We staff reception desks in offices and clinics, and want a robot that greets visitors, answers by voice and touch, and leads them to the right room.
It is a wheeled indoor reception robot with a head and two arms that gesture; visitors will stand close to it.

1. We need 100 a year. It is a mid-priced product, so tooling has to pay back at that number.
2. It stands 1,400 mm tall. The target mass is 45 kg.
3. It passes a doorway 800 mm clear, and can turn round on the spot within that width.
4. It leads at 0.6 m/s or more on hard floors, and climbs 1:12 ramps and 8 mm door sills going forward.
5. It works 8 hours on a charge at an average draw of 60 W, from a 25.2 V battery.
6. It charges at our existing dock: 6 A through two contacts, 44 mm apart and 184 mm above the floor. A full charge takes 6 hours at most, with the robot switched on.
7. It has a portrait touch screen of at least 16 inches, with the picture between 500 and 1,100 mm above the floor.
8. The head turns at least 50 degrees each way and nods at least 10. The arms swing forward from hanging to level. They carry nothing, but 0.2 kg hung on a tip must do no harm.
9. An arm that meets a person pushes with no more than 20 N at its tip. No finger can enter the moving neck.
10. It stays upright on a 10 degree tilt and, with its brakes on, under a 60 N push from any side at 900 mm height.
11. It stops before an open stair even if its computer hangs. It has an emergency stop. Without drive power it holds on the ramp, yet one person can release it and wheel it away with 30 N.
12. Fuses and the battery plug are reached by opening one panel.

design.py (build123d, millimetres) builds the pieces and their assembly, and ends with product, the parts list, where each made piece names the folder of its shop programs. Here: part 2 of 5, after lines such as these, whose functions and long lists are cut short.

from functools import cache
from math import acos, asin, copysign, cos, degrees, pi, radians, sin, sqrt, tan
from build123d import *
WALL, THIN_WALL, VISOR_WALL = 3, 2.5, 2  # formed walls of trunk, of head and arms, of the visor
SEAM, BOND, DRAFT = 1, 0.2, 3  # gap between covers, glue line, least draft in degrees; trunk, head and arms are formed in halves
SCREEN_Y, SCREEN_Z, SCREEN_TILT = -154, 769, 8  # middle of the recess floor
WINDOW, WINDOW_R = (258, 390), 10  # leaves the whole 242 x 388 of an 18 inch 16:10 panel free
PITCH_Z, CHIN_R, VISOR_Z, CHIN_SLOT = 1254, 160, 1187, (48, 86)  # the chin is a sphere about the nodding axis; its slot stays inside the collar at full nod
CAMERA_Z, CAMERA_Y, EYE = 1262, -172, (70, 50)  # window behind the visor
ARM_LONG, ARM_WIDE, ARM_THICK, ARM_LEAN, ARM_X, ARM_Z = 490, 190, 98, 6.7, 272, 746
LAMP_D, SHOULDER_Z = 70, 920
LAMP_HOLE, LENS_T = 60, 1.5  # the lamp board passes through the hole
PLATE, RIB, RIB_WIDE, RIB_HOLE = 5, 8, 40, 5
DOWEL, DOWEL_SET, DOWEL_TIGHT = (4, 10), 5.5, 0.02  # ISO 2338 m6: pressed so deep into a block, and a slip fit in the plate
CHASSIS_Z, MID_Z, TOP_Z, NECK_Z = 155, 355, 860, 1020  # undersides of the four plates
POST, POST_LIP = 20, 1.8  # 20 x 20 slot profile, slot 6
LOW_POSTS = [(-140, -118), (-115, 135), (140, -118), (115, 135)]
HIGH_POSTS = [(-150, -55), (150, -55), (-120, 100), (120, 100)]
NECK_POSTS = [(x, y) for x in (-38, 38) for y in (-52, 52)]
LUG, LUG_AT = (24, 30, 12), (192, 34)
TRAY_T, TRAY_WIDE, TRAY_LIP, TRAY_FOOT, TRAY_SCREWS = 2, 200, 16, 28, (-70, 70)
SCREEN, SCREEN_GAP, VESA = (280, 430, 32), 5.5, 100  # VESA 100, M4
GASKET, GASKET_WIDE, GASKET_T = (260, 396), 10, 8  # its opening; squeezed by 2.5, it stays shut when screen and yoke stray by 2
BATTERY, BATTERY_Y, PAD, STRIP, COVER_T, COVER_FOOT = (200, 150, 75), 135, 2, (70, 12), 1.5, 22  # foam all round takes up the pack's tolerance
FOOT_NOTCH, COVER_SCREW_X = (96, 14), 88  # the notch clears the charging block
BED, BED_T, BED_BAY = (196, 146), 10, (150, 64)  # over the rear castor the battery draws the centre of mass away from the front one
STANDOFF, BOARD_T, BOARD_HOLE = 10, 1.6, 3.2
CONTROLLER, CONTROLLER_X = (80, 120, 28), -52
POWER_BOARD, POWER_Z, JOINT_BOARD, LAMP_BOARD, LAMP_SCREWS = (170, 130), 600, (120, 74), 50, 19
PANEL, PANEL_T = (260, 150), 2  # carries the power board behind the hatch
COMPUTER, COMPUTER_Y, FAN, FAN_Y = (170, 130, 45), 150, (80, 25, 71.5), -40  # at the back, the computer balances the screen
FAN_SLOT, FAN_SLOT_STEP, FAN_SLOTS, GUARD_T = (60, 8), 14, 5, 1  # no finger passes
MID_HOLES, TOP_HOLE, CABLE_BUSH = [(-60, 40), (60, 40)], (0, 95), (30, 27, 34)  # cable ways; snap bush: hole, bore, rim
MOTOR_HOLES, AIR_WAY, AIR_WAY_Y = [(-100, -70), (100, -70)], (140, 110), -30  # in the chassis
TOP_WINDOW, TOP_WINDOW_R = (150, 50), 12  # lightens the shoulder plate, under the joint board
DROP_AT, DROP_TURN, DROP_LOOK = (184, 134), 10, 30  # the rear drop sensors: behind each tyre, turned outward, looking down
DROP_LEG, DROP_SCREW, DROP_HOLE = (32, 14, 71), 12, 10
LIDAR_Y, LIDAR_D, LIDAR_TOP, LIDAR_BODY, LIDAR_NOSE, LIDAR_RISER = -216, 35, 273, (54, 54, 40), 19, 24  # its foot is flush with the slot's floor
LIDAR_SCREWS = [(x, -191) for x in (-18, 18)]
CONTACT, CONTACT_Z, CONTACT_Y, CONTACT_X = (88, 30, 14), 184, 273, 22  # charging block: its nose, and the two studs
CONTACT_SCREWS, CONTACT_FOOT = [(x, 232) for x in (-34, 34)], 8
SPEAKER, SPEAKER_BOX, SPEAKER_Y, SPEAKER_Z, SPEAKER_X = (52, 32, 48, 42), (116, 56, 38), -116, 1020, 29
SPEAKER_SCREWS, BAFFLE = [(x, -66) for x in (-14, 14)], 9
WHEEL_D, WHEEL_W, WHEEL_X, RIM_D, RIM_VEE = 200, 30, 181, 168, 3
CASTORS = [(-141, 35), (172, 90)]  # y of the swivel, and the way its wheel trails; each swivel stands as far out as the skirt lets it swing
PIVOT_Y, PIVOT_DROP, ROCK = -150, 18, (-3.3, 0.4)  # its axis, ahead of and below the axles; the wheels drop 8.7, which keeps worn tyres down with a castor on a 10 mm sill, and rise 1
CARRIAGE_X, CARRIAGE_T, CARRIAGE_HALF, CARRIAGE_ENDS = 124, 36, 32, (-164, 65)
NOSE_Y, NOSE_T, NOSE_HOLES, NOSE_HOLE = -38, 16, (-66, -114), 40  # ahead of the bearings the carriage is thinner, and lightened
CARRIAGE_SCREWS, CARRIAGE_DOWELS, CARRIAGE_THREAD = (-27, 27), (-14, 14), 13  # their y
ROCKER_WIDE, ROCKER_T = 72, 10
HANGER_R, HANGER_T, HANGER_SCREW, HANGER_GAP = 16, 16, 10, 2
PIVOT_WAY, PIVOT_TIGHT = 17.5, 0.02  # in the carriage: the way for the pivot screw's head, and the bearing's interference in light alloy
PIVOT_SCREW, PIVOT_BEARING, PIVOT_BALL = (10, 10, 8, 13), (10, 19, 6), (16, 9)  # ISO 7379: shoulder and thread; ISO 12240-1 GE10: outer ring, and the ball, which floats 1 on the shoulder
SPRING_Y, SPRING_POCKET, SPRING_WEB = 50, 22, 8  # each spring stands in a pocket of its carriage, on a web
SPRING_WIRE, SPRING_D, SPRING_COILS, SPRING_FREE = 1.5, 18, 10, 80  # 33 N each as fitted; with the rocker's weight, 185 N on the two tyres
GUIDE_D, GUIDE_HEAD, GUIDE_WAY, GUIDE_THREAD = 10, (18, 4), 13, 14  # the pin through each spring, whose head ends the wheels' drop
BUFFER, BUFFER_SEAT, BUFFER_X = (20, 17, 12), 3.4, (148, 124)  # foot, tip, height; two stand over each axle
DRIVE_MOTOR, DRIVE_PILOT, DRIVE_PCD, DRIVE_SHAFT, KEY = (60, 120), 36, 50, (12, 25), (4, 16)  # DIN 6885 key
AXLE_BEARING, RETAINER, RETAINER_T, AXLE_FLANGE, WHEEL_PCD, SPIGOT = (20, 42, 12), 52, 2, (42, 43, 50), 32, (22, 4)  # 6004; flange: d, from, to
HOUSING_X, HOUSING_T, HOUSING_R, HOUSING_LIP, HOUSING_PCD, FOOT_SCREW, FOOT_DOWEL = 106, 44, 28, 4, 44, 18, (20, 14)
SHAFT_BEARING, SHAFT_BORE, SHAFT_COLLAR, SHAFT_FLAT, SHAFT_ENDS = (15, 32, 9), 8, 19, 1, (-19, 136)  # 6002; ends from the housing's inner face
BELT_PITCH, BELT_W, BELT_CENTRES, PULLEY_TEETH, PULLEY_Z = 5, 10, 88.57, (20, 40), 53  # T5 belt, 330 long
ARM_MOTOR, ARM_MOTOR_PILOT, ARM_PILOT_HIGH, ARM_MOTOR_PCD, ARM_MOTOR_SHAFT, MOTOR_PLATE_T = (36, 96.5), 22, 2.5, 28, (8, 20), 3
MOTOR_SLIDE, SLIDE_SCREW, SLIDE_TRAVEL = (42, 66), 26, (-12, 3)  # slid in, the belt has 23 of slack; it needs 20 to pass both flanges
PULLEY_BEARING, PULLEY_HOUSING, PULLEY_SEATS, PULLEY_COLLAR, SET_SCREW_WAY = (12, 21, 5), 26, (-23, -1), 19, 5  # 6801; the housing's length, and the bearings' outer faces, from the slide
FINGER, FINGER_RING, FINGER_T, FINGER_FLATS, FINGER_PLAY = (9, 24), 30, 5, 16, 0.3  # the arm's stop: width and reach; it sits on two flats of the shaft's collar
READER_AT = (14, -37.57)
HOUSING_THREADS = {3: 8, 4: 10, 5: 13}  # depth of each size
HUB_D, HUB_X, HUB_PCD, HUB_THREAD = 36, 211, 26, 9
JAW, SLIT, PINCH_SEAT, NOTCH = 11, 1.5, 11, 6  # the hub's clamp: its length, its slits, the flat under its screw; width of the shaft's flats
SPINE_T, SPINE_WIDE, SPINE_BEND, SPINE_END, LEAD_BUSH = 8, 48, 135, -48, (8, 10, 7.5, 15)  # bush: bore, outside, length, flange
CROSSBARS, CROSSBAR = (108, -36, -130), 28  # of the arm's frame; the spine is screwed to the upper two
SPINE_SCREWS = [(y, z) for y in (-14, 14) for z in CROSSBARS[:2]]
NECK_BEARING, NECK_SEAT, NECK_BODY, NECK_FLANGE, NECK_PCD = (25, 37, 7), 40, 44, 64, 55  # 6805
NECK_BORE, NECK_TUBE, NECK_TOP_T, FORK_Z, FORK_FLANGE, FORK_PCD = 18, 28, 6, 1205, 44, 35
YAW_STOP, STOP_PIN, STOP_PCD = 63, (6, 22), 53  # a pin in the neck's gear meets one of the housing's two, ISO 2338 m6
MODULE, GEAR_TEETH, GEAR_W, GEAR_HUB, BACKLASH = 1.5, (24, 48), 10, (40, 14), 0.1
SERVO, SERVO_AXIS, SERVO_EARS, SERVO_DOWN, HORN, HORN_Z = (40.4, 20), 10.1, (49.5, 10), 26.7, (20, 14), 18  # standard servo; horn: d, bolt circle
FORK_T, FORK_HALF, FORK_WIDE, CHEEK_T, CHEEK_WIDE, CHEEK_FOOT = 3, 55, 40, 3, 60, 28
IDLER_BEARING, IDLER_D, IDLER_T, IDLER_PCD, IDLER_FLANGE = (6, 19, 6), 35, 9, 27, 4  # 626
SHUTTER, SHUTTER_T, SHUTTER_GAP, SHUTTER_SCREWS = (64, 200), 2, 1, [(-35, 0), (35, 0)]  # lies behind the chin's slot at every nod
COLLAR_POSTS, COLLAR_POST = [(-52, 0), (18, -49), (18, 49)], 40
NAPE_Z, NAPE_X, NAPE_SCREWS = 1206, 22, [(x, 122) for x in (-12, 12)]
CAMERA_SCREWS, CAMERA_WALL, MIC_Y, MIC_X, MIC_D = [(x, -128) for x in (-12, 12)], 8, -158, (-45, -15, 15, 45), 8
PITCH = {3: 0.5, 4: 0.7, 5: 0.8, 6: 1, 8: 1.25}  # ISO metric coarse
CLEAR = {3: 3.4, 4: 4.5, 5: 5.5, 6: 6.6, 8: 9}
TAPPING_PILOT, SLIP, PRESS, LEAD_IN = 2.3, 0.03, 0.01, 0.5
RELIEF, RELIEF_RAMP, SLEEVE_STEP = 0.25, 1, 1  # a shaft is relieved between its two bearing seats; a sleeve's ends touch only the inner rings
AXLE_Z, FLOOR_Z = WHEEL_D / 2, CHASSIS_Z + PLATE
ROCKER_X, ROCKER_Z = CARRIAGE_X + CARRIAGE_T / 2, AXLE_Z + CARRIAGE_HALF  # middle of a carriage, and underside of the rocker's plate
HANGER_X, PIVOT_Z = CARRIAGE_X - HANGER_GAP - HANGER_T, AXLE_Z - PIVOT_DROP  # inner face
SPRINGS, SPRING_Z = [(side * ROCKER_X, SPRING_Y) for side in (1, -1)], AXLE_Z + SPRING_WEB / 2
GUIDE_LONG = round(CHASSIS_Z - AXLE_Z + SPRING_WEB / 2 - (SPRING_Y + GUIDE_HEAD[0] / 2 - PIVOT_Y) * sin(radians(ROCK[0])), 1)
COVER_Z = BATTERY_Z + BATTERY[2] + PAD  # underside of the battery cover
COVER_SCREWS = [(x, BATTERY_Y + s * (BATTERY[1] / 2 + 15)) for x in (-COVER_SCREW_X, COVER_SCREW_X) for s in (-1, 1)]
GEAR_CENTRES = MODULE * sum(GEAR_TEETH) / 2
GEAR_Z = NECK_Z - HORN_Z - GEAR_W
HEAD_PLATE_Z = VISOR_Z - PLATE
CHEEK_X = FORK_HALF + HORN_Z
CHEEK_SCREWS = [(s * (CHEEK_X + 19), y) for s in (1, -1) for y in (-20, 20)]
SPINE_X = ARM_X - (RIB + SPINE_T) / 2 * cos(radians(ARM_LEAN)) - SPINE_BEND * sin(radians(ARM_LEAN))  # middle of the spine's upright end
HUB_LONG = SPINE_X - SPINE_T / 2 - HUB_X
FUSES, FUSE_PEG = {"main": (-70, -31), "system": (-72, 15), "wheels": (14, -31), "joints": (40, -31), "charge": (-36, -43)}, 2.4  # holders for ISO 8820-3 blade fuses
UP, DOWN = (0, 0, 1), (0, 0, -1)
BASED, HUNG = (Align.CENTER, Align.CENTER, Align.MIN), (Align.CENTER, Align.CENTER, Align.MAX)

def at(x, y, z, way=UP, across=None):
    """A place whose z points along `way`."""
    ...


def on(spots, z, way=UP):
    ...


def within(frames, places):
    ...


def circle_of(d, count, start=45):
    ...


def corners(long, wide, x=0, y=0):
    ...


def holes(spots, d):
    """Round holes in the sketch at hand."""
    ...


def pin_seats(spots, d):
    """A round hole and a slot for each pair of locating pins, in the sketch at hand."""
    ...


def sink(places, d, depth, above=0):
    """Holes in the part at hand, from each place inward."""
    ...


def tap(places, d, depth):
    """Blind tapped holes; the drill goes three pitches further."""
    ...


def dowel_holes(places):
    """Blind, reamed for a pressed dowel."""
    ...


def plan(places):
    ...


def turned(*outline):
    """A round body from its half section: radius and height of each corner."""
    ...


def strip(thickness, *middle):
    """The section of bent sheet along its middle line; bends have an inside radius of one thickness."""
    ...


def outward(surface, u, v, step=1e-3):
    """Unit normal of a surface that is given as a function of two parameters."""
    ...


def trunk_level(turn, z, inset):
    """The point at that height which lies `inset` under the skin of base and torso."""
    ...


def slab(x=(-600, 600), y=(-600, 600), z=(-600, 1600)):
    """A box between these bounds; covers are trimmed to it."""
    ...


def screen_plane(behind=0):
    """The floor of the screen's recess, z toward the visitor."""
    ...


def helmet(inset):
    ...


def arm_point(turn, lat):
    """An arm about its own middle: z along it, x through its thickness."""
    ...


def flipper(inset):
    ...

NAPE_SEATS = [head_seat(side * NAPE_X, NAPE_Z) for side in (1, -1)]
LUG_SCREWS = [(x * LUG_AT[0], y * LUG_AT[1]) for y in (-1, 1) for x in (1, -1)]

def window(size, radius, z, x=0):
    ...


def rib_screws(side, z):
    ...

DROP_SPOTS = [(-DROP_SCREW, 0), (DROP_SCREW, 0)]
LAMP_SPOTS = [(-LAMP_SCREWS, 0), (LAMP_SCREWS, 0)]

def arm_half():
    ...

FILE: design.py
ARM_PIVOT = (SHOULDER_Z - ARM_Z) / cos(radians(ARM_LEAN))  # where the shoulder's axis crosses the seam
HUB_WAY, PINCH_WAY = (HUB_D + 5, ARM_PIVOT + 4), (12, 26)  # diameter and height of the hub's hole; width and reach of its notch


def make_arm_outer():
    with BuildPart() as shell:
        add(arm_half())
        sink([at(ARM_THICK, 0, 0, (1, 0, 0))], LAMP_HOLE, ARM_THICK)
    return shell.part


def hub_opening():
    """Its notch lets the hub's pinch screw and its driver in from above"""
    with BuildSketch() as opening:
        with Locations((0, HUB_WAY[1])):
            Circle(HUB_WAY[0] / 2)
        with Locations((-PINCH.position.X, HUB_WAY[1] + PINCH_WAY[1] / 2)):
            SlotCenterToCenter(PINCH_WAY[1], PINCH_WAY[0], rotation=90)
    return opening.sketch


def make_arm_inner():
    with BuildPart() as shell:
        add(arm_half())
        with BuildSketch(Plane.YZ):
            add(hub_opening())
        extrude(amount=ARM_THICK, mode=Mode.SUBTRACT)
    return shell.part


def make_lamp_lens():
    """Its rim is taped to the outside of the arm; a ring under it centres it in the hole."""
    ring, foot = LAMP_HOLE / 2 - 0.5, ARM_THICK / 2 - 8
    with BuildPart() as lens:
        with Locations(at(foot, 0, 0, (1, 0, 0))):
            Cylinder(LAMP_D / 2, 20, align=BASED)
        add(flipper(-BOND), mode=Mode.SUBTRACT)
        add(at(foot, 0, 0, (1, 0, 0)) * turned((ring - LENS_T, 0), (ring, 0), (ring, 20), (ring - LENS_T, 20)))
        add(flipper(-BOND - LENS_T), mode=Mode.INTERSECT)
    return lens.part


def make_arm_frame():
    """The flat frame on whose edge both halves of an arm are bonded."""
    rim = [arm_point(turn := pi / 2 + asin(min(1, RIB / 2 / ((ARM_THICK / 2 - THIN_WALL) * cos(lat)))), lat) - outward(arm_point, turn, lat) * (THIN_WALL + BOND)
           for lat in (radians(k) for k in range(-70, 71, 10))]
    tip = rim[-1].Z
    with BuildPart() as frame:
        with BuildSketch(Plane.YZ.offset(-RIB / 2)) as outline:
            with BuildLine():
                right = Spline([(-p.Y, p.Z) for p in rim])
                left = Spline([(p.Y, p.Z) for p in rim])
                Line(right @ 0, left @ 0)
                Line(right @ 1, left @ 1)
            make_face()
            with BuildSketch(mode=Mode.SUBTRACT):
                Ellipse(ARM_WIDE / 2 - 13, tip - 8)
                with Locations((0, (CROSSBARS[0] + CROSSBARS[1]) / 2)):
                    Rectangle(SPINE_WIDE, CROSSBARS[0] - CROSSBARS[1], mode=Mode.SUBTRACT)
                with Locations(*[(0, z) for z in CROSSBARS]):
                    Rectangle(ARM_WIDE, CROSSBAR, mode=Mode.SUBTRACT)
            holes(SPINE_SCREWS + LAMP_SPOTS, TAPPING_PILOT)
        extrude(amount=RIB)
    return frame.part


def make_arm_spine():
    """Lies on the frame's inner face and is bent upright where the hub is screwed to it; the origin is on the shoulder's axis."""
    lean = radians(ARM_LEAN)
    bend = ARM_Z + SPINE_BEND * cos(lean) - (RIB + SPINE_T) / 2 * sin(lean) - SHOULDER_Z
    long = SPINE_BEND - SPINE_END
    flat = ARM_PLACES[0] * Pos(-RIB / 2 - SPINE_T, 0, 0)
    with BuildPart() as spine:
        with BuildSketch(Plane.XZ):
            add(strip(SPINE_T, (0, SPINE_WIDE / 2), (0, bend), (long * sin(lean), bend - long * cos(lean))))
        extrude(amount=SPINE_WIDE / 2, both=True)
        fillet(spine.edges().filter_by(Axis.X).group_by(Axis.Z)[-1], SPINE_WIDE / 2 - 4)
        sink([at(SPINE_T / 2, y, z, (1, 0, 0)) for y, z in circle_of(HUB_PCD, 3, 90)], CLEAR[4], SPINE_T)
        sink([at(SPINE_T / 2, 0, 0, (1, 0, 0))], LEAD_BUSH[1], SPINE_T)
        sink([Pos(-SPINE_X, 0, -SHOULDER_Z) * flat * at(0, y, z, (-1, 0, 0)) for y, z in SPINE_SCREWS + LAMP_SPOTS], CLEAR[3], SPINE_T + 1, 1)
    return spine.part


SIDES = [Rot(0, 0, 0), Rot(0, 0, 180)]  # left, right
ARM_PLACES = [side * Pos(ARM_X, 0, ARM_Z) * Rot(0, -ARM_LEAN, 0) for side in SIDES]


# ---------------------------------------------------------------- frame
def deck_outline(z, inset):
    """Eight arcs that follow the trunk."""
    points = [trunk_level(pi * k / 8, z, inset) for k in range(17)]
    with BuildSketch() as outline:
        with BuildLine():
            for k in range(0, 16, 2):
                ThreePointArc(*[(round(p.X), round(p.Y)) for p in points[k:k + 3]])
        make_face()
    return outline.sketch


CASTOR_BOLTS = [spot for y, _ in CASTORS for spot in corners(80, 60, 0, y)]
HANGERS = [at(side * HANGER_X, PIVOT_Y, PIVOT_Z, (side, 0, 0), (0, -side, 0)) for side in (1, -1)]
HANGER_FOOT = CHASSIS_Z - PIVOT_Z
HANGER_DOWEL, *HANGER_FEET = [at(x, -HANGER_FOOT, HANGER_T / 2, (0, -1, 0)) for x in (0, -HANGER_SCREW, HANGER_SCREW)]
HANGER_SCREWS = plan(within(HANGERS, HANGER_FEET))
BUFFERS = [(side * x, 0) for x in BUFFER_X for side in (1, -1)]
DROPS = [at(side * DROP_AT[0], DROP_AT[1], CHASSIS_Z, DOWN, (-cos(radians(DROP_TURN)), side * sin(radians(DROP_TURN)), 0)) for side in (1, -1)]
DROP_SCREWS = plan(within(DROPS, on(DROP_SPOTS, 0)))
COMPUTER_SCREWS = corners(COMPUTER[0] + 14, COMPUTER[1] - 30, 0, COMPUTER_Y)
FAN_SCREWS = corners(FAN[2], FAN[2], 0, FAN_Y)
SKIRT_SCREWS, WAIST_SCREWS = (rib_screws(-1, z) + rib_screws(1, z) for z in (CHASSIS_Z, MID_Z))
FOOT_SCREWS = [(side * (HOUSING_X + HOUSING_T / 2), y) for side in (1, -1) for y in (-FOOT_SCREW, FOOT_SCREW)]
FOOT_DOWELS = [(side * (HOUSING_X + HOUSING_T / 2 + end * FOOT_DOWEL[1]), side * end * FOOT_DOWEL[0]) for side in (1, -1) for end in (-1, 1)]
STOP_BEARING = YAW_STOP + 2 * degrees(asin(STOP_PIN[0] / STOP_PCD))  # from the front
GEAR_PIN, *NECK_PINS = [circle_of(STOP_PCD, 1, side * STOP_BEARING - 90)[0] for side in (0, -1, 1)]
JOINT_SCREWS = corners(JOINT_BOARD[0] - 9, JOINT_BOARD[1] - 9)
SERVO_HOLES = corners(*SERVO_EARS, -SERVO_AXIS)
YAW_SERVO = at(GEAR_CENTRES, 0, NECK_Z, DOWN, (0, -1, 0))
PITCH_SERVO = at(FORK_HALF, 0, PITCH_Z, (1, 0, 0), DOWN)


def tray_y(z):
    """The middle of the screen tray's sheet at that height."""
    return SCREEN_Y + (WALL + SCREEN_GAP + SCREEN[2] + TRAY_T / 2) / cos(radians(SCREEN_TILT)) + (z - SCREEN_Z) * tan(radians(SCREEN_TILT))


TRAY_LOW, TRAY_HIGH = ([(x, round(tray_y(z)) + TRAY_FOOT - 9) for x in TRAY_SCREWS] for z in (MID_Z + PLATE, TOP_Z))
VESA_SEATS = [screen_plane(WALL + SCREEN_GAP + SCREEN[2] + TRAY_T).location * at(x, y, 0, DOWN) for x, y in corners(VESA, VESA)]


def make_chassis():
    with BuildPart() as plate:
        with BuildSketch(Plane.XY.offset(CHASSIS_Z)):
            add(deck_outline(CHASSIS_Z, 12))
            with Locations((-WHEEL_X, 0), (WHEEL_X, 0)):
                RectangleRounded(WHEEL_W + 8, WHEEL_D - 12, 6, mode=Mode.SUBTRACT)
            add(window(AIR_WAY, 20, AIR_WAY_Y), mode=Mode.SUBTRACT)
            holes(CASTOR_BOLTS, CLEAR[8])
            holes(SPRINGS, CLEAR[5])
            holes(LOW_POSTS + HANGER_SCREWS, CLEAR[6])
            holes(plan(within(HANGERS, [HANGER_DOWEL])), DOWEL[0] + SLIP)
            holes(MOTOR_HOLES, CABLE_BUSH[0])
            holes(plan(DROPS), DROP_HOLE)
            holes(LIDAR_SCREWS + DROP_SCREWS, CLEAR[3])
            holes(COVER_SCREWS + CONTACT_SCREWS + SKIRT_SCREWS + BUFFERS, 4)
        extrude(amount=PLATE)
    return plate.part


def fan_slots():
    with BuildSketch() as slots:
        with GridLocations(FAN_SLOT_STEP, 0, FAN_SLOTS, 1):
            SlotOverall(*FAN_SLOT, rotation=90)
    return slots.sketch


def make_mid_deck():
    with BuildPart() as plate:
        with BuildSketch(Plane.XY.offset(MID_Z)):
            add(deck_outline(MID_Z, 14))
            with Locations((-165, 22), (165, 22)):  # air ways
                RectangleRounded(70, 100, 15, mode=Mode.SUBTRACT)
            add(Pos(0, FAN_Y) * fan_slots(), mode=Mode.SUBTRACT)
            holes(MID_HOLES, CABLE_BUSH[0])
            holes(LOW_POSTS + HIGH_POSTS, CLEAR[6])
            holes(WAIST_SCREWS + COMPUTER_SCREWS + FAN_SCREWS + TRAY_LOW, 4)
        extrude(amount=PLATE)
    return plate.part


def make_shoulder_plate():
    reach = LUG_AT[0] + 8
    with BuildPart() as plate:
        with BuildSketch(Plane.XY.offset(TOP_Z)) as outline:
            edge = [(110, TRAY_HIGH[0][1] - 10), (170, -72), (reach, -50), (reach, 50), (135, 122)]
            Polygon(*edge, *[(-x, y) for x, y in edge[::-1]], align=None)
            fillet(outline.vertices(), 10)
            add(window(TOP_WINDOW, TOP_WINDOW_R, 0), mode=Mode.SUBTRACT)
            holes([TOP_HOLE], CABLE_BUSH[0])
            holes(HIGH_POSTS + NECK_POSTS, CLEAR[6])
            holes(FOOT_SCREWS, CLEAR[5])
            pin_seats(FOOT_DOWELS, DOWEL[0])
            holes(JOINT_SCREWS, 3)
            holes(LUG_SCREWS + TRAY_HIGH, 4)
        extrude(amount=PLATE)
    return plate.part


def servo_window(place):
    """The cut-out for a standard servo, and its four tapped holes."""
    with Locations(place * Pos(-SERVO_AXIS, 0, 0)):
        Box(SERVO[0] + 0.6, SERVO[1] + 0.6, PLATE, align=HUNG, mode=Mode.SUBTRACT)
    sink([place * Pos(x, y, 0) for x, y in SERVO_HOLES], 3, PLATE)


def make_neck_plate():
    with BuildPart() as plate:
        with BuildSketch(Plane.XY.offset(NECK_Z)):
            RectangleRounded(148, 148, 20)
            holes([(0, 0)], NECK_BEARING[1] - 2.5)  # its rim retains the lower bearing
            holes(NECK_POSTS, CLEAR[6])
            holes(COLLAR_POSTS, CLEAR[4])
            pin_seats(NECK_PINS, STOP_PIN[0])
            holes(circle_of(NECK_PCD, 4) + SPEAKER_SCREWS, 4)
        extrude(amount=PLATE)
        servo_window(YAW_SERVO)
    return plate.part


def post_section():
    lip = POST / 2 - POST_LIP
    side = [(4.4, -3.4), (6.4, -5.4), (lip, -5.4), (lip, -3.1), (11, -3.1)]  # of a slot
    with BuildSketch() as section:
        RectangleRounded(POST, POST, 1.5)
        with PolarLocations(0, 4):
            Polygon(*side, *[(x, -y) for x, y in side[::-1]], align=None, mode=Mode.SUBTRACT)
        Circle((6 - PITCH[6]) / 2, mode=Mode.SUBTRACT)
    return section.sketch


POST_THREAD = 14


def post(below, above):
    """Slot profile between two plates, tapped M6 at both ends."""
    long = above - below - PLATE
    with BuildPart() as bar:
        extrude(post_section(), long)
        sink([at(0, 0, long), at(0, 0, 0, DOWN)], 6, POST_THREAD)
    return bar.part


def make_low_post():
    return post(CHASSIS_Z, MID_Z)


def make_high_post():
    return post(MID_Z, TOP_Z)


def make_neck_post():
    return post(TOP_Z, NECK_Z)


def make_screen_gasket():
    """Soft closed-cell foam in one piece, stuck round the picture; the yoke's lip presses into it."""
    with BuildPart() as gasket:
        with BuildSketch():
            RectangleRounded(GASKET[0] + 2 * GASKET_WIDE, GASKET[1] + 2 * GASKET_WIDE, WINDOW_R + GASKET_WIDE)
            RectangleRounded(*GASKET, WINDOW_R, mode=Mode.SUBTRACT)
        extrude(amount=GASKET_T)
    return gasket.part


def make_screen_tray():
    low, high = MID_Z + PLATE + TRAY_T / 2, TOP_Z - TRAY_T / 2
    middle = Plane((0, tray_y((low + high) / 2), (low + high) / 2), (1, 0, 0), screen_plane().y_dir)
    edge = TRAY_WIDE / 2 + 3 * TRAY_T
    with BuildPart() as tray:
        with BuildSketch(Plane.YZ):
            add(strip(TRAY_T, (tray_y(low) + TRAY_FOOT, low), (tray_y(low), low), (tray_y(high), high), (tray_y(high) + TRAY_FOOT, high)))
        extrude(amount=TRAY_WIDE / 2, both=True)
        with BuildSketch(middle):  # stiffening lips
            add(strip(TRAY_T, (-edge, TRAY_LIP), (-edge, 0), (edge, 0), (edge, TRAY_LIP)))
        extrude(amount=(high - low) / 2 - 14, both=True)
        sink(VESA_SEATS, CLEAR[4], TRAY_T + 1, 1)
        sink([SCREEN_PLUGS * Pos(0, 0, TRAY_T)], 60, TRAY_T + 1, 1)
        sink(on(TRAY_LOW, MID_Z + PLATE + TRAY_T) + on(TRAY_HIGH, TOP_Z), CLEAR[5], TRAY_T)
    return tray.part


SCREEN_PLUGS = screen_plane(WALL + SCREEN_GAP + SCREEN[2]).location * at(0, -140, 0, DOWN)
CONTROLLER_SCREWS = corners(CONTROLLER[0] - 10, CONTROLLER[1] - 10, CONTROLLER_X, BATTERY_Y)
POWER_SCREWS = corners(POWER_BOARD[0] - 10, POWER_BOARD[1] - 10) + [(4, 60), (4, -60), (27, -18)]  # the last three back the plugs and fuses in the middle
PANEL_SCREWS = corners(2 * HIGH_POSTS[3][0], PANEL[1] - 30)


def make_power_panel():
    """Stands on the rear posts, so that the fuses and the battery's plug face the hatch."""
    with BuildPart() as panel:
        with BuildSketch():
            RectangleRounded(*PANEL, 6)
            holes(PANEL_SCREWS, CLEAR[4])
            holes(POWER_SCREWS, 4.2)  # for M3 clinch standoffs
        extrude(amount=PANEL_T)
    return panel.part


def make_battery_bed():
    """Tapped for the rear castor's bolts, which end below its top; it stiffens the chassis there, and the battery lies on it."""
    with BuildPart() as bed:
        with BuildSketch(Plane.XY.offset(FLOOR_Z)) as outline:
            with Locations((0, BATTERY_Y - BED[1] / 2)):
                Rectangle(*BED, align=(Align.CENTER, Align.MIN))
                Rectangle(*BED_BAY, align=(Align.CENTER, Align.MIN), mode=Mode.SUBTRACT)
            fillet(outline.vertices(), 6)
            holes(CASTOR_BOLTS[4:], 8)
        extrude(amount=BED_T)
    return bed.part


def make_battery_cover():
    """Holds the battery down on its pad, and carries the wheel controller."""
    side, end = BATTERY[1] / 2 + PAD + COVER_T / 2, BATTERY[0] / 2 + PAD + COVER_T / 2
    top, foot = COVER_Z + COVER_T / 2, FLOOR_Z + COVER_T / 2
    with BuildPart() as cover:
        with BuildSketch(Plane.YZ):
            add(strip(COVER_T, *[(BATTERY_Y + y, z) for y, z in ((-side - COVER_FOOT, foot), (-side, foot), (-side, top), (side, top), (side, foot), (side + COVER_FOOT, foot))]))
        extrude(amount=BATTERY[0] / 2 - 4, both=True)
        with BuildSketch(Plane.XZ.offset(-BATTERY_Y)):
            add(strip(COVER_T, (-end, top - 18), (-end, top), (end, top), (end, top - 18)))
        extrude(amount=40, both=True)
        with BuildSketch(Plane.XY.offset(FLOOR_Z)):
            with Locations((0, BATTERY_Y + side + COVER_FOOT)):
                RectangleRounded(FOOT_NOTCH[0], 2 * FOOT_NOTCH[1], 3)
        extrude(amount=COVER_T, mode=Mode.SUBTRACT)
        sink(on(CONTROLLER_SCREWS, COVER_Z + COVER_T), 4.2, COVER_T)  # for M3 clinch standoffs
        sink(on(COVER_SCREWS, FLOOR_Z + COVER_T), CLEAR[5], COVER_T)
    return cover.part


def make_battery_pad():
    """Foam, 3 thick and squeezed to 2."""
    with BuildPart() as pad:
        with BuildSketch():
            RectangleRounded(BATTERY[0] - 20, BATTERY[1] - 20, 10)
        extrude(amount=PAD + 1)
    return pad.part


def make_battery_strip():
    """The same foam, on each side of the pack."""
    with BuildPart() as pad:
        with BuildSketch():
            RectangleRounded(*STRIP, 3)
        extrude(amount=PAD + 1)
    return pad.part


def make_lidar_riser():
    with BuildPart() as riser:
        with BuildSketch(Plane.XY.offset(FLOOR_Z)):
            add(window((LIDAR_BODY[0], 44), 6, LIDAR_SCREWS[0][1] - 13))
            add(window((LIDAR_BODY[0] - 10, 24), 4, LIDAR_SCREWS[0][1] - 18), mode=Mode.SUBTRACT)
            holes(LIDAR_SCREWS, CLEAR[3])
        extrude(amount=LIDAR_RISER)
    return riser.part


def make_sensor_leg():
    """Brings a drop sensor down to the skirt's edge. The lead runs through it, and its spigot lines the hole in the chassis."""
    ends = on(DROP_SPOTS, 0, DOWN) + on(DROP_SPOTS, DROP_LEG[2])
    with BuildPart() as leg:
        with BuildSketch():
            RectangleRounded(*DROP_LEG[:2], 4)
        extrude(amount=DROP_LEG[2])
        Cylinder(DROP_HOLE / 2 - 0.2, PLATE + 1, align=HUNG)
        sink(on([(0, 0)], DROP_LEG[2]), DROP_HOLE - 3, DROP_LEG[2] + PLATE + 1)
        sink(ends, TAPPING_PILOT, 13)
    return leg.part


STUD_SEATS = [at(side * CONTACT_X, CONTACT_Y, CONTACT_Z, (0, 1, 0)) for side in (1, -1)]


def make_contact_block():
    inner = CONTACT_Y - CONTACT[2]
    with BuildPart() as block:
        with BuildSketch(Plane.XZ.offset(-inner)):
            add(window(CONTACT[:2], 6, CONTACT_Z))
        extrude(amount=-CONTACT[2])
        add(slab((-CONTACT[0] / 2, CONTACT[0] / 2), (CONTACT_SCREWS[0][1] - 8, inner + 4), (FLOOR_Z, FLOOR_Z + CONTACT_FOOT)))
        add(slab((-CONTACT[0] / 2 + 6, CONTACT[0] / 2 - 6), (inner, inner + 4), (FLOOR_Z, CONTACT_Z)))
        add(slab((-2, 2), (CONTACT_SCREWS[0][1] - 8, inner + 1), (FLOOR_Z, CONTACT_Z + 8)))  # a rib that parts the two poles
        sink(STUD_SEATS, CLEAR[5], CONTACT[2])
        sink(on(CONTACT_SCREWS, FLOOR_Z + CONTACT_FOOT), CLEAR[4], CONTACT_FOOT)
    return block.part


STUD = (20, 3, 26)  # head, its height, shank


def make_charging_stud():
    head, high, long = STUD
    return turned((0, -long), (2, -long), (2.5, 0.5 - long), (2.5, 0), (head / 2, 0), (head / 2, high - 1), (head / 2 - 1, high), (0, high))


SPEAKER_SEATS = [at(side * SPEAKER_X, SPEAKER_Y, SPEAKER_Z, (0, -1, 0)) for side in (1, -1)]
SPEAKER_HOLES = [place * Pos(x, y, 0) for place in SPEAKER_SEATS for x, y in corners(SPEAKER[3], SPEAKER[3])]


def make_speaker_box():
    wide, high, deep = SPEAKER_BOX
    with BuildPart() as box:
        with BuildSketch(Plane.XZ.offset(-SPEAKER_Y)):
            add(window((wide, high), 3, SPEAKER_Z))
        extrude(amount=-deep)
        with BuildSketch(Plane.XZ.offset(-SPEAKER_Y - BAFFLE)):
            add(window((wide - 4, high - 4), 2, SPEAKER_Z))
        extrude(amount=BAFFLE + 2 - deep, mode=Mode.SUBTRACT)
        add(slab((-24, 24), (SPEAKER_Y + deep - 1, SPEAKER_SCREWS[0][1] + 7), (NECK_Z + PLATE, NECK_Z + 2 * PLATE)))
        sink(SPEAKER_SEATS, SPEAKER[2], BAFFLE + 1)
        sink(SPEAKER_HOLES, TAPPING_PILOT, BAFFLE + 1)
        sink([at(0, SPEAKER_Y + deep, SPEAKER_Z - 16, (0, 1, 0))], 8, 3)  # way for the leads
        sink(on(SPEAKER_SCREWS, NECK_Z + 2 * PLATE), CLEAR[4], PLATE)
    return box.part


# ---------------------------------------------------------------- wheel drive: z runs out along the axle from the motor's face, x to the back
def seat_for(bearing, mouth, depth):
    """Sinks a bearing seat with its lead-in into the part at hand."""
    with Locations(mouth):
        add(turned((0, 0), (bearing[1] / 2 + LEAD_IN, 0), (bearing[1] / 2, -LEAD_IN), (bearing[1] / 2, -depth), (0, -depth)), mode=Mode.SUBTRACT)


AXLE_SEAT = CARRIAGE_T - 6  # depth of the seat for both bearings

PIVOT_SEATS = [at(PIVOT_Y, -side * PIVOT_DROP, 0, DOWN) for side in (1, -1)]  # the lower one on the left, and on the right


def on_carriage(spots, side):
    """Places along the carriage's upper (1) or lower (-1) edge."""
    return [at(x, side * CARRIAGE_HALF, CARRIAGE_T / 2, (0, side, 0)) for x in spots]


def carriage_outline():
    with BuildSketch() as outline:
        with Locations((sum(CARRIAGE_ENDS) / 2, 0)):
            RectangleRounded(CARRIAGE_ENDS[1] - CARRIAGE_ENDS[0], 2 * CARRIAGE_HALF, 8)
    return outline.sketch


def make_carriage():
    """An arm of the rocker, whose spherical bearing lines itself up with the other side's. Both edges are worked alike, so that turned over it serves there too."""
    with BuildPart() as carriage:
        extrude(carriage_outline(), CARRIAGE_T)
        seat_for(AXLE_BEARING, at(0, 0, CARRIAGE_T), AXLE_SEAT)
        sink([at(0, 0, CARRIAGE_T)], DRIVE_PILOT + 0.1, CARRIAGE_T)
        sink(on(circle_of(DRIVE_PCD, 4), CARRIAGE_T), CLEAR[4], CARRIAGE_T)
        add(slab(x=(-600, NOSE_Y), z=(NOSE_T, CARRIAGE_T)), mode=Mode.SUBTRACT)
        sink([at(y, 0, NOSE_T) for y in NOSE_HOLES], NOSE_HOLE, NOSE_T)
        for mouth in PIVOT_SEATS:
            seat_for((PIVOT_BEARING[0], PIVOT_BEARING[1] - PIVOT_TIGHT), mouth, PIVOT_BEARING[2])
        sink(PIVOT_SEATS, PIVOT_WAY, NOSE_T)
        sink(on_carriage([SPRING_Y], 1), GUIDE_WAY, 2 * CARRIAGE_HALF)
        for side in (1, -1):
            sink(on_carriage([SPRING_Y], side), SPRING_POCKET, CARRIAGE_HALF - SPRING_WEB / 2)
            tap(on_carriage(CARRIAGE_SCREWS, side), 6, CARRIAGE_THREAD)
            dowel_holes(on_carriage(CARRIAGE_DOWELS, side))
    return carriage.part


ROCKER_SCREWS, ROCKER_DOWELS = ([(side * ROCKER_X, y) for side in (1, -1) for y in spots] for spots in (CARRIAGE_SCREWS, CARRIAGE_DOWELS))


def make_rocker_plate():
    """Drawn in place. It lies flat on both carriages, over the motors, and makes them swing as one."""
    with BuildPart() as plate:
        with BuildSketch(Plane.XY.offset(ROCKER_Z)):
            RectangleRounded(2 * (CARRIAGE_X + CARRIAGE_T), ROCKER_WIDE, 6)
            holes(ROCKER_SCREWS, CLEAR[6])
            pin_seats(ROCKER_DOWELS, DOWEL[0])
        extrude(amount=ROCKER_T)
    return plate.part


def make_rocker_spring():
    return tube(SPRING_D, SPRING_D - 2 * SPRING_WIRE, CHASSIS_Z - SPRING_Z)


def make_spring_guide():
    """Hangs from the chassis, at its origin, through the spring and the carriage's web."""
    r, head, end = GUIDE_D / 2, GUIDE_HEAD[0] / 2, -GUIDE_LONG - GUIDE_HEAD[1]
    with BuildPart() as guide:
        add(turned((0, end), (head, end), (head, -GUIDE_LONG), (r, -GUIDE_LONG), (r, -LEAD_IN), (r - LEAD_IN, 0), (0, 0)))
        tap([Location()], 5, GUIDE_THREAD)
    return guide.part


def pillow_outline(r, foot):
    """Round about a shaft, and square down to its foot."""
    with BuildSketch() as outline:
        Circle(r)
        Rectangle(2 * r, foot, align=(Align.CENTER, Align.MAX))
    return outline.sketch


def make_rocker_hanger():
    """Hangs under the chassis and takes the pivot screw, which is driven from outside, ahead of the tyre; z runs out along the rocker's axis."""
    with BuildPart() as hanger:
        extrude(pillow_outline(HANGER_R, HANGER_FOOT), HANGER_T)
        sink([at(0, 0, HANGER_T)], PIVOT_SCREW[2], HANGER_T)
        tap(HANGER_FEET, 6, CARRIAGE_THREAD)
        dowel_holes([HANGER_DOWEL])
    return hanger.part


def spacer(bearing, depth):
    """A tube between the outer rings of two bearings in a seat of that depth."""
    outer, inner, long = bearing[1] / 2 - 0.05, bearing[1] / 2 - 2, depth - 2 * bearing[2]
    return turned((inner, 0), (outer - 0.3, 0), (outer, 0.3), (outer, long - 0.3), (outer - 0.3, long), (inner, long))


def sleeve(bearing, depth):
    """As long as the spacer, between the inner rings: it carries the press from one to the other. The spacer keeps it near the middle until the shaft is in."""
    d, outside, wide = bearing
    bore, land, belly, long = d / 2 + 0.1, d / 2 + (outside - d) / 8, outside / 2 - 2.5, depth - 2 * wide
    return turned((bore, 0), (land, 0), (land, SLEEVE_STEP), (belly, SLEEVE_STEP), (belly, long - SLEEVE_STEP), (land, long - SLEEVE_STEP), (land, long), (bore, long))


def make_axle_spacer():
    return spacer(AXLE_BEARING, AXLE_SEAT)


def make_axle_sleeve():
    return sleeve(AXLE_BEARING, AXLE_SEAT)


def make_axle_retainer():
    with BuildPart() as ring:
        with BuildSketch():
            RectangleRounded(RETAINER, RETAINER, 8)
            holes([(0, 0)], DRIVE_PILOT)
            holes(circle_of(DRIVE_PCD, 4), CLEAR[4])
        extrude(amount=RETAINER_T)
    return ring.part


CLIPS = {15: (14.3, 1, 1.1), 20: (19, 1.2, 1.3), 25: (23.9, 1.2, 1.3)}  # DIN 471: groove, ring, groove's width


def clip_groove(d, z):
    """Corners of a circlip groove that ends at z; the shaft's tail before it is a slip fit in the bearings."""
    root, _, wide = CLIPS[d]
    return [((d - SLIP) / 2, z - wide), (root / 2, z - wide), (root / 2, z), (d / 2, z)]


def relief(bearing, low, high):
    """Corners of a shaft's relief between two bearings, whose outer faces lie at those heights."""
    r, start, end = bearing[0] / 2, low + bearing[2] + SLEEVE_STEP, high - bearing[2] - SLEEVE_STEP
    return [(r, start), (r - RELIEF, start + RELIEF_RAMP), (r - RELIEF, end - RELIEF_RAMP), (r, end)]


def journal(bearing, tip, low, high):
    """Corners of a shaft from its tip, over the circlip's groove and both bearing seats, to its shoulder."""
    d = bearing[0]
    return [(d / 2 - LEAD_IN, tip), ((d - SLIP) / 2, tip + LEAD_IN), *clip_groove(d, low), *relief(bearing, low, high), (d / 2, high)]


AXLE_START, AXLE_KEYED, AXLE_RELIEF, KEYWAY = 3, 29, 16.5, 7.8


def make_axle():
    r, flange, end = AXLE_BEARING[0] / 2, AXLE_FLANGE[0] / 2, AXLE_FLANGE[2] + SPIGOT[1]
    bore, spigot = DRIVE_SHAFT[0] / 2, SPIGOT[0] / 2 - SLIP
    with BuildPart() as axle:
        add(turned((bore, AXLE_START), *journal(AXLE_BEARING, AXLE_START, CARRIAGE_T - AXLE_SEAT, CARRIAGE_T),
                   (r + 2.5, CARRIAGE_T), (r + 2.5, AXLE_FLANGE[1]), (flange, AXLE_FLANGE[1]), (flange, AXLE_FLANGE[2]), (spigot, AXLE_FLANGE[2]),
                   (spigot, end - LEAD_IN), (spigot - LEAD_IN, end), (AXLE_RELIEF / 2, end), (AXLE_RELIEF / 2, AXLE_KEYED), (bore, AXLE_KEYED)))
        add(slab((0, KEYWAY), (-KEY[0] / 2, KEY[0] / 2), (0, AXLE_KEYED)), mode=Mode.SUBTRACT)
        sink(on(circle_of(WHEEL_PCD, 4, 0), AXLE_FLANGE[2]), 4, AXLE_FLANGE[2] - AXLE_FLANGE[1])
    return axle.part


WHEEL_FROM = WHEEL_X - WHEEL_W / 2 - CARRIAGE_X
WHEEL_SCREW_Z, WHEEL_FLOOR, WHEEL_DISH, WHEEL_SINK = AXLE_FLANGE[2] + 10, AXLE_FLANGE[2] + SPIGOT[1] + 1, 66, 8


def make_wheel_disc():
    """Its rim is a shallow vee, onto which the tyre is vulcanised."""
    rim, end = RIM_D / 2, WHEEL_FROM + WHEEL_W
    with BuildPart() as disc:
        add(turned((0, WHEEL_FLOOR), (SPIGOT[0] / 2, WHEEL_FLOOR), (SPIGOT[0] / 2, AXLE_FLANGE[2] + LEAD_IN),
                   (SPIGOT[0] / 2 + LEAD_IN, AXLE_FLANGE[2]), (WHEEL_DISH / 2, AXLE_FLANGE[2]), (WHEEL_DISH / 2, WHEEL_FROM), (rim + RIM_VEE, WHEEL_FROM), (rim, WHEEL_FROM + 10), (rim, end - 10), (rim + RIM_VEE, end), (0, end)))
        sink(on(circle_of(WHEEL_PCD, 4, 0), end), CLEAR[4], WHEEL_W)
        sink(on(circle_of(WHEEL_PCD, 4, 0), end), WHEEL_SINK, end - WHEEL_SCREW_Z)
    return disc.part


def make_tyre():
    rim, side = RIM_D / 2, WHEEL_W / 2
    with BuildPart() as tyre:
        with BuildSketch(Plane.XZ) as section:
            Polygon((rim + RIM_VEE, -side), (WHEEL_D / 2, -side), (WHEEL_D / 2, side), (rim + RIM_VEE, side), (rim, side - 10), (rim, 10 - side), align=None)
            fillet(section.vertices().group_by(Axis.X)[-1], 3)
        revolve(axis=Axis.Z)
    return tyre.part


# ---------------------------------------------------------------- shoulder: z runs out along the shaft from the housing's inner face
HOUSING_FOOT = SHOULDER_Z - TOP_Z - PLATE
READER_SCREWS = [(side * READER_AT[0], READER_AT[1]) for side in (-1, 1)]
HOUSING_FEET = [at(side * FOOT_SCREW, -HOUSING_FOOT, HOUSING_T / 2, (0, -1, 0)) for side in (-1, 1)]
HOUSING_DOWELS = [at(end * FOOT_DOWEL[0], -HOUSING_FOOT, HOUSING_T / 2 + end * FOOT_DOWEL[1], (0, -1, 0)) for end in (-1, 1)]
HOUSING_WAY = SHAFT_BEARING[1] - 5
SLIDE_SCREWS = [(0, -SLIDE_SCREW), (0, SLIDE_SCREW)]
PLATE_SCREWS, PLATE_SCREW_HEAD = (-45, 135, 225), 7  # bearings, forward from straight down; the heads of the first two stop the finger, and the fourth hole serves on the other side
FINGER_SHORT = round(degrees(asin((FINGER[0] + PLATE_SCREW_HEAD) / HOUSING_PCD)), 1)
ARM_STOPS = (PLATE_SCREWS[0] + FINGER_SHORT, PLATE_SCREWS[1] - FINGER_SHORT)


def make_shoulder_housing():
    with BuildPart() as housing:
        extrude(pillow_outline(HOUSING_R, HOUSING_FOOT), HOUSING_T)
        seat_for(SHAFT_BEARING, at(0, 0, HOUSING_T), HOUSING_T - HOUSING_LIP)
        sink([at(0, 0, HOUSING_T)], HOUSING_WAY, HOUSING_T)
        tap(on(circle_of(HOUSING_PCD, 4), HOUSING_T), 4, HOUSING_THREADS[4])
        tap(on(READER_SCREWS, 0, DOWN), 3, HOUSING_THREADS[3])
        tap(HOUSING_FEET, 5, HOUSING_THREADS[5])
        dowel_holes(HOUSING_DOWELS)
    return housing.part


def make_shoulder_spacer():
    return spacer(SHAFT_BEARING, HOUSING_T - HOUSING_LIP)


def make_shoulder_sleeve():
    return sleeve(SHAFT_BEARING, HOUSING_T - HOUSING_LIP)


def make_motor_plate():
    """Retains the outer bearing; the motor slides in its window."""
    with BuildPart() as plate:
        with BuildSketch():
            with Locations((BELT_CENTRES / 2, 0)):
                SlotCenterToCenter(BELT_CENTRES, MOTOR_SLIDE[1])
            holes([(0, 0)], 24)
            holes(circle_of(HOUSING_PCD, 4), CLEAR[4])
            with Locations((BELT_CENTRES + sum(SLIDE_TRAVEL) / 2, 0)):
                SlotCenterToCenter(SLIDE_TRAVEL[1] - SLIDE_TRAVEL[0], ARM_MOTOR[0] + 1, mode=Mode.SUBTRACT)
            with Locations((BELT_CENTRES, 0)):
                holes(SLIDE_SCREWS, 4)
        extrude(amount=MOTOR_PLATE_T)
    return plate.part


def make_motor_slide():
    """Carries the motor and tensions the belt; its two screws stand clear of pulley and belt."""
    with BuildPart() as slide:
        with BuildSketch():
            RectangleRounded(*MOTOR_SLIDE, 5)
            holes([(0, 0)], ARM_MOTOR_PILOT + 0.2)
            holes(circle_of(ARM_MOTOR_PCD, 4), CLEAR[3])
            with Locations(*[(-sum(SLIDE_TRAVEL) / 2, y) for _, y in SLIDE_SCREWS]):
                SlotCenterToCenter(SLIDE_TRAVEL[1] - SLIDE_TRAVEL[0], CLEAR[4], mode=Mode.SUBTRACT)
        extrude(amount=MOTOR_PLATE_T)
    return slide.part


SOCKET_Z, SOCKET_END = sum(PULLEY_SEATS) / 2, ARM_MOTOR_SHAFT[1] - PULLEY_HOUSING + 1  # the set screw on the gearbox's flat, and the floor of the socket
STUB_Z, STUB_LONG = PULLEY_Z - HOUSING_T - MOTOR_PLATE_T, 21  # the motor pulley's seat
STUB_NOTCH = STUB_Z + 0.5 + NOTCH / 2
SOCKET_SCREW, SOCKET_WAY = (at(d / 2, 0, SOCKET_Z, (1, 0, 0)) for d in (PULLEY_COLLAR, ARM_MOTOR[0]))


def make_pulley_housing():
    """Clamped between gearbox and slide. Its two bearings take the belt's pull, so that the gearbox only turns the pulley."""
    r, seat, spigot, recess = ARM_MOTOR[0] / 2, (PULLEY_BEARING[1] - PRESS) / 2, ARM_MOTOR_PILOT / 2, (ARM_MOTOR_PILOT + 0.1) / 2
    lip, (first, last) = PULLEY_BEARING[1] / 2 - 1, PULLEY_SEATS
    with BuildPart() as housing:
        add(turned((recess + LEAD_IN, -PULLEY_HOUSING), (r, -PULLEY_HOUSING), (r, 0), (spigot, 0), (spigot, ARM_PILOT_HIGH - LEAD_IN), (spigot - LEAD_IN, ARM_PILOT_HIGH),
                   (lip, ARM_PILOT_HIGH), (lip, last), (seat, last), (seat, first + LEAD_IN / 2), (recess, first - LEAD_IN / 2), (recess, LEAD_IN - PULLEY_HOUSING)))
        sink(on(circle_of(ARM_MOTOR_PCD, 4), 0), CLEAR[3], PULLEY_HOUSING)
        sink([SOCKET_WAY], SET_SCREW_WAY, r)
    return housing.part


def make_pulley_shaft():
    """Its socket takes the gearbox's shaft. The collar between the bearings holds the set screw, and its steps touch only the inner rings."""
    d, _, wide = PULLEY_BEARING
    r, land, collar, bore, stub = d / 2, d / 2 + 1, PULLEY_COLLAR / 2, ARM_MOTOR_SHAFT[0] / 2, (ARM_MOTOR_SHAFT[0] - SLIP) / 2
    (first, last), end = PULLEY_SEATS, STUB_Z + STUB_LONG
    low, high = first + wide, last - wide
    with BuildPart() as shaft:
        add(turned((bore + LEAD_IN, first), (r - LEAD_IN, first), (r, first + LEAD_IN), (r, low), (land, low), (land, low + SLEEVE_STEP), (collar, low + SLEEVE_STEP),
                   (collar, high - SLEEVE_STEP), (land, high - SLEEVE_STEP), (land, high), (r, high), (r, last), (r - RELIEF, last + RELIEF_RAMP), (r - RELIEF, STUB_Z),
                   (stub, STUB_Z), (stub, end - LEAD_IN), (stub - LEAD_IN, end), (0, end), (0, SOCKET_END), (bore, SOCKET_END), (bore, first + LEAD_IN)))
        add(slab(x=(bore - SHAFT_FLAT, r), z=(STUB_NOTCH - NOTCH / 2, STUB_NOTCH + NOTCH / 2)), mode=Mode.SUBTRACT)
        sink([SOCKET_SCREW], 4, collar)
    return shaft.part


SHAFT_NOTCHES = (PULLEY_Z + 0.5 + NOTCH / 2, HUB_X - HOUSING_X + JAW / 2)  # flats for the pulley's set screw and the hub's pinch screw


def make_shoulder_shaft():
    r, bore, (start, end) = SHAFT_BEARING[0] / 2, SHAFT_BORE / 2, SHAFT_ENDS
    with BuildPart() as shaft:
        add(turned((bore, start), *journal(SHAFT_BEARING, start, HOUSING_LIP, HOUSING_T), (SHAFT_COLLAR / 2, HOUSING_T),
                   (SHAFT_COLLAR / 2, PULLEY_Z), (r - SLIP / 2, PULLEY_Z), (r - SLIP / 2, end - LEAD_IN), (r - LEAD_IN, end), (bore, end)))
        for z in SHAFT_NOTCHES:
            add(slab(x=(r - SHAFT_FLAT, 20), z=(z - NOTCH / 2, z + NOTCH / 2)), mode=Mode.SUBTRACT)
        for side in (1, -1):
            add(slab(x=sorted((side * FINGER_FLATS / 2, side * SHAFT_COLLAR)), z=(PULLEY_Z - FINGER_T, PULLEY_Z)), mode=Mode.SUBTRACT)
    return shaft.part


def make_stop_finger():
    """Keeps a hand from winding the arm round on its lamp's lead. The shaft's pulley holds it on its flats."""
    with BuildPart() as finger:
        with BuildSketch() as outline:
            Circle(FINGER_RING / 2)
            Rectangle(*FINGER, align=(Align.CENTER, Align.MAX))
            fillet(outline.vertices().filter_by_position(Axis.Y, -FINGER[1], -FINGER_RING / 4), 2)
        extrude(amount=FINGER_T)
        with BuildSketch():
            Circle((SHAFT_COLLAR + FINGER_PLAY) / 2)
            Rectangle(FINGER_FLATS + FINGER_PLAY, FINGER_RING, mode=Mode.INTERSECT)
        extrude(amount=FINGER_T, mode=Mode.SUBTRACT)
    return finger.part


HUB_DEEP = HOUSING_X + SHAFT_ENDS[1] - HUB_X  # the shaft's end is the hub's stop
PINCH = at(SHAFT_BEARING[0] / 2 - SHAFT_FLAT + 2.6, PINCH_SEAT, JAW / 2, (0, 1, 0))


def make_arm_hub():
    """A slit clamp. Its screw lies across a flat of the shaft, so the arm can neither turn nor slide off; it is driven from above, beside the torso."""
    r, bore = HUB_D / 2, SHAFT_BEARING[0] / 2
    with BuildPart() as hub:
        add(turned((bore + LEAD_IN, 0), (r - LEAD_IN, 0), (r, LEAD_IN), (r, HUB_LONG), (SHAFT_BORE / 2 + 0.5, HUB_LONG), (SHAFT_BORE / 2 + 0.5, HUB_DEEP), (bore, HUB_DEEP), (bore, LEAD_IN)))
        tap(on(circle_of(HUB_PCD, 3, 90), HUB_LONG), 4, HUB_THREAD)
        add(slab(y=(PINCH_SEAT, r + 1), z=(-1, JAW + SLIT / 2)), mode=Mode.SUBTRACT)
        add(slab(x=(0, r + 1), y=(-SLIT / 2, SLIT / 2)), mode=Mode.SUBTRACT)
        add(slab(x=(0, r + 1), z=(JAW, JAW + SLIT)), mode=Mode.SUBTRACT)
        sink([PINCH], CLEAR[5], PINCH_SEAT)
        sink([PINCH], 5, HUB_D)
    return hub.part


# ---------------------------------------------------------------- neck and the inside of the head
def make_neck_housing():
    body, flange, top = NECK_BODY / 2, NECK_FLANGE / 2, NECK_SEAT + 3
    with BuildPart() as housing:
        add(turned((0, 0), (flange, 0), (flange, PLATE), (body, PLATE), (body, top - LEAD_IN), (body - LEAD_IN, top), (0, top)))
        seat_for(NECK_BEARING, at(0, 0, 0, DOWN), NECK_SEAT)
        sink([at(0, 0, top)], NECK_BEARING[1] - 4, top)
        sink(on(circle_of(NECK_PCD, 4), PLATE), CLEAR[4], PLATE)
        sink(on(NECK_PINS, PLATE), STOP_PIN[0] - DOWEL_TIGHT, PLATE)
    return housing.part


def make_neck_spacer():
    return spacer(NECK_BEARING, NECK_SEAT)


def make_neck_sleeve():
    return sleeve(NECK_BEARING, NECK_SEAT)


NECK_FOOT, NECK_TOP, NECK_FLAT_TO = GEAR_Z - NECK_Z - PLATE, FORK_Z - NECK_Z - PLATE, -8  # from the housing's foot


def make_neck_shaft():
    r, bore, tube, flange = NECK_BEARING[0] / 2, NECK_BORE / 2, NECK_TUBE / 2, FORK_FLANGE / 2
    with BuildPart() as shaft:
        add(turned((bore, NECK_FOOT), *journal(NECK_BEARING, NECK_FOOT, 0, NECK_SEAT), (tube, NECK_SEAT),
                   (tube, NECK_TOP - NECK_TOP_T), (flange, NECK_TOP - NECK_TOP_T), (flange, NECK_TOP), (bore, NECK_TOP)))
        add(slab(x=(-20, SHAFT_FLAT - r), z=(NECK_FOOT - 1, NECK_FLAT_TO)), mode=Mode.SUBTRACT)  # for the gear's set screw
        sink(on(circle_of(FORK_PCD, 4), NECK_TOP), 3, NECK_TOP_T)
    return shaft.part


def gear_outline(teeth):
    """Involute teeth of 20 degrees; one points along x."""
    pitch_r = MODULE * teeth / 2
    base, root, tip = pitch_r * cos(radians(20)), pitch_r - 1.25 * MODULE, pitch_r + MODULE
    involute = lambda r: tan(acos(min(1, base / r))) - acos(min(1, base / r))
    flank = [(r, (pi * MODULE / 2 - BACKLASH) / (2 * pitch_r) + involute(pitch_r) - involute(r)) for r in (root, (root + tip) / 2, tip)]
    side = [(r * cos(angle), r * sin(angle)) for r, angle in flank]
    with BuildSketch() as tooth:
        with BuildLine():
            ThreePointArc(*side)
            ThreePointArc(*[(x, -y) for x, y in side])
            Line(side[2], (side[2][0], -side[2][1]))
            Polyline(side[0], (root - 1, 0), (side[0][0], -side[0][1]))
        make_face()
    with BuildSketch() as outline:
        Circle(root + 0.01)
        with PolarLocations(0, teeth):
            add(tooth.sketch)
    return outline.sketch


GEAR_SET = at(-GEAR_HUB[0] / 2, 0, GEAR_W + GEAR_HUB[1] / 2, (-1, 0, 0))


def make_neck_gear():
    with BuildPart() as gear:
        extrude(gear_outline(GEAR_TEETH[1]), GEAR_W)
        Cylinder(GEAR_HUB[0] / 2, GEAR_W + GEAR_HUB[1], align=BASED)
        sink([at(0, 0, 0, DOWN)], NECK_BEARING[0], GEAR_W + GEAR_HUB[1])
        sink(on([GEAR_PIN], GEAR_W), STOP_PIN[0] - DOWEL_TIGHT, GEAR_W)
        sink([GEAR_SET], 5, GEAR_HUB[0] / 2)
    return gear.part


PINION_W, PINION_BORE, PINION_PILOT = GEAR_W + 1, 6, 2


def make_neck_pinion():
    """Its recess centres it on the horn; the backlash is set with the play of the servo's screws."""
    with BuildPart() as pinion:
        extrude(gear_outline(GEAR_TEETH[0]), PINION_W)
        sink(on([(0, 0)], PINION_W), PINION_BORE, PINION_W)
        sink(on([(0, 0)], PINION_W), HORN[0] + SLIP, PINION_PILOT)
        sink(on(circle_of(HORN[1], 4), PINION_W), CLEAR[3], PINION_W)
    return pinion.part


IDLER = at(-FORK_HALF, 0, PITCH_Z, (-1, 0, 0))


def make_neck_fork():
    leg, floor = FORK_HALF - FORK_T / 2, FORK_Z + FORK_T / 2
    with BuildPart() as fork:
        with BuildSketch(Plane.XZ):
            add(strip(FORK_T, (-leg, PITCH_Z + FORK_WIDE / 2), (-leg, floor), (leg, floor), (leg, PITCH_Z + 44)))
        extrude(amount=FORK_WIDE / 2, both=True)
        fillet([e for e in fork.edges().filter_by(Axis.X) if e.center().Z > PITCH_Z], 6)
        sink(on([(0, 0)], FORK_Z + FORK_T), NECK_BORE + 6, FORK_T)  # its edge stands back from the leads
        sink(on(circle_of(FORK_PCD, 4) + SHUTTER_SCREWS, FORK_Z + FORK_T), CLEAR[3], FORK_T)
        sink([IDLER * Pos(x, y, 0) for x, y in circle_of(IDLER_PCD, 3, 90)], 3, FORK_T)
        servo_window(PITCH_SERVO)
    return fork.part


def make_idler_housing():
    with BuildPart() as housing:
        Cylinder(IDLER_D / 2, IDLER_T, align=BASED)
        seat_for((IDLER_BEARING[0], IDLER_BEARING[1] - PRESS), at(0, 0, IDLER_T), IDLER_BEARING[2])
        sink([at(0, 0, IDLER_T)], IDLER_BEARING[1] - 4, IDLER_T)
        sink(on(circle_of(IDLER_PCD, 3, 90), IDLER_T), CLEAR[3], IDLER_T)
    return housing.part


def make_idler_pin():
    """Its flange copies the servo's horn, so that both cheeks are alike."""
    r, start = IDLER_BEARING[0] / 2, IDLER_T - IDLER_BEARING[2]
    with BuildPart() as pin:
        add(turned((0, start), (r - LEAD_IN, start), (r, start + LEAD_IN), (r, IDLER_T), (r + 1.5, IDLER_T), (r + 1.5, HORN_Z - IDLER_FLANGE),
                   (HORN[0] / 2, HORN_Z - IDLER_FLANGE), (HORN[0] / 2, HORN_Z), (0, HORN_Z)))
        sink(on(circle_of(HORN[1], 4), HORN_Z), 3, IDLER_FLANGE)
    return pin.part


def make_head_cheek():
    web, foot = CHEEK_X + CHEEK_T / 2, VISOR_Z + CHEEK_T / 2
    with BuildPart() as cheek:
        with BuildSketch(Plane.XZ):
            add(strip(CHEEK_T, (web, PITCH_Z + 20), (web, foot), (CHEEK_X + CHEEK_FOOT, foot)))
        extrude(amount=CHEEK_WIDE / 2, both=True)
        fillet(cheek.edges().filter_by(Axis.X).group_by(Axis.Z)[-1], 24)
        sink([at(CHEEK_X + CHEEK_T, y, PITCH_Z + z, (1, 0, 0)) for y, z in circle_of(HORN[1], 4)], CLEAR[3], CHEEK_T)
        sink(on(CHEEK_SCREWS[:2], VISOR_Z + CHEEK_T), CLEAR[3], CHEEK_T)
    return cheek.part


MIC_SCREWS = [(x, MIC_Y) for x in (-56, 56)]
HEAD_INSERTS = CHEEK_SCREWS + NAPE_SCREWS + CAMERA_SCREWS + MIC_SCREWS


def make_head_plate():
    """Closes the head under the visor's overhang; chin and face are bonded to it."""
    rim = Pos(0, 0, -VISOR_Z) * section(helmet(0), Plane.XY.offset(VISOR_Z))
    with BuildPart() as plate:
        with BuildSketch(Plane.XY.offset(HEAD_PLATE_Z)):
            add(rim)
            RectangleRounded(2 * CHEEK_X - 16, SHUTTER[1] + 10, 30, mode=Mode.SUBTRACT)
            holes([(x, MIC_Y) for x in MIC_X], MIC_D + 0.5)  # the capsules listen down through these
            holes(HEAD_INSERTS, 4)  # for M3 heat-set inserts
        extrude(amount=PLATE)
    return plate.part


def make_nape_block():
    """Takes the two screws of the head's back."""
    y = NAPE_SCREWS[0][1]
    with BuildPart() as block:
        add(slab((-NAPE_X - 8, NAPE_X + 8), (y + 8, 200), (VISOR_Z, NAPE_Z + 12)))
        add(helmet(THIN_WALL + 0.05), mode=Mode.INTERSECT)
        add(slab((-NAPE_X, NAPE_X), (y - 7, y + 9), (VISOR_Z, VISOR_Z + 4)))
        sink(NAPE_SEATS, 4, THIN_WALL + 8)  # for M3 heat-set inserts
        sink(on(NAPE_SCREWS, VISOR_Z + 4), CLEAR[3], 4)
    return block.part


CAMERA_SEAT = at(0, CAMERA_Y, CAMERA_Z, (0, -1, 0))
CAMERA_HOLES = [CAMERA_SEAT * Pos(x, y, 0) for x, y in corners(28, 28)]


def make_camera_mount():
    y, top = CAMERA_SCREWS[0][1], CAMERA_Z + 20
    with BuildPart() as mount:
        with BuildSketch(Plane.YZ):
            Polygon((y + 7, VISOR_Z), (y + 7, VISOR_Z + 4), (y - 10, VISOR_Z + 4), (y - 10, VISOR_Z + 20), (CAMERA_Y + CAMERA_WALL, CAMERA_Z - 22), (CAMERA_Y + CAMERA_WALL, top),
                    (CAMERA_Y, top), (CAMERA_Y, CAMERA_Z - 24), (y - 17, VISOR_Z + 17), (y - 17, VISOR_Z), align=None)
        extrude(amount=20, both=True)
        sink([CAMERA_SEAT], 20, CAMERA_WALL)  # way for the plug
        sink(CAMERA_HOLES, TAPPING_PILOT, CAMERA_WALL)
        sink(on(CAMERA_SCREWS, VISOR_Z + 4), CLEAR[3], 4)
    return mount.part


# ---------------------------------------------------------------- circuit boards
def board(size, screws):
    with BuildPart() as laminate:
        with BuildSketch():
            RectangleRounded(*size, 3)
            holes(screws, BOARD_HOLE)
        extrude(amount=BOARD_T)
    return laminate.part


def make_power_board():
    with BuildPart() as laminate:
        add(board(POWER_BOARD, POWER_SCREWS))
        sink(on(FUSES.values(), BOARD_T), FUSE_PEG, BOARD_T)
    return laminate.part
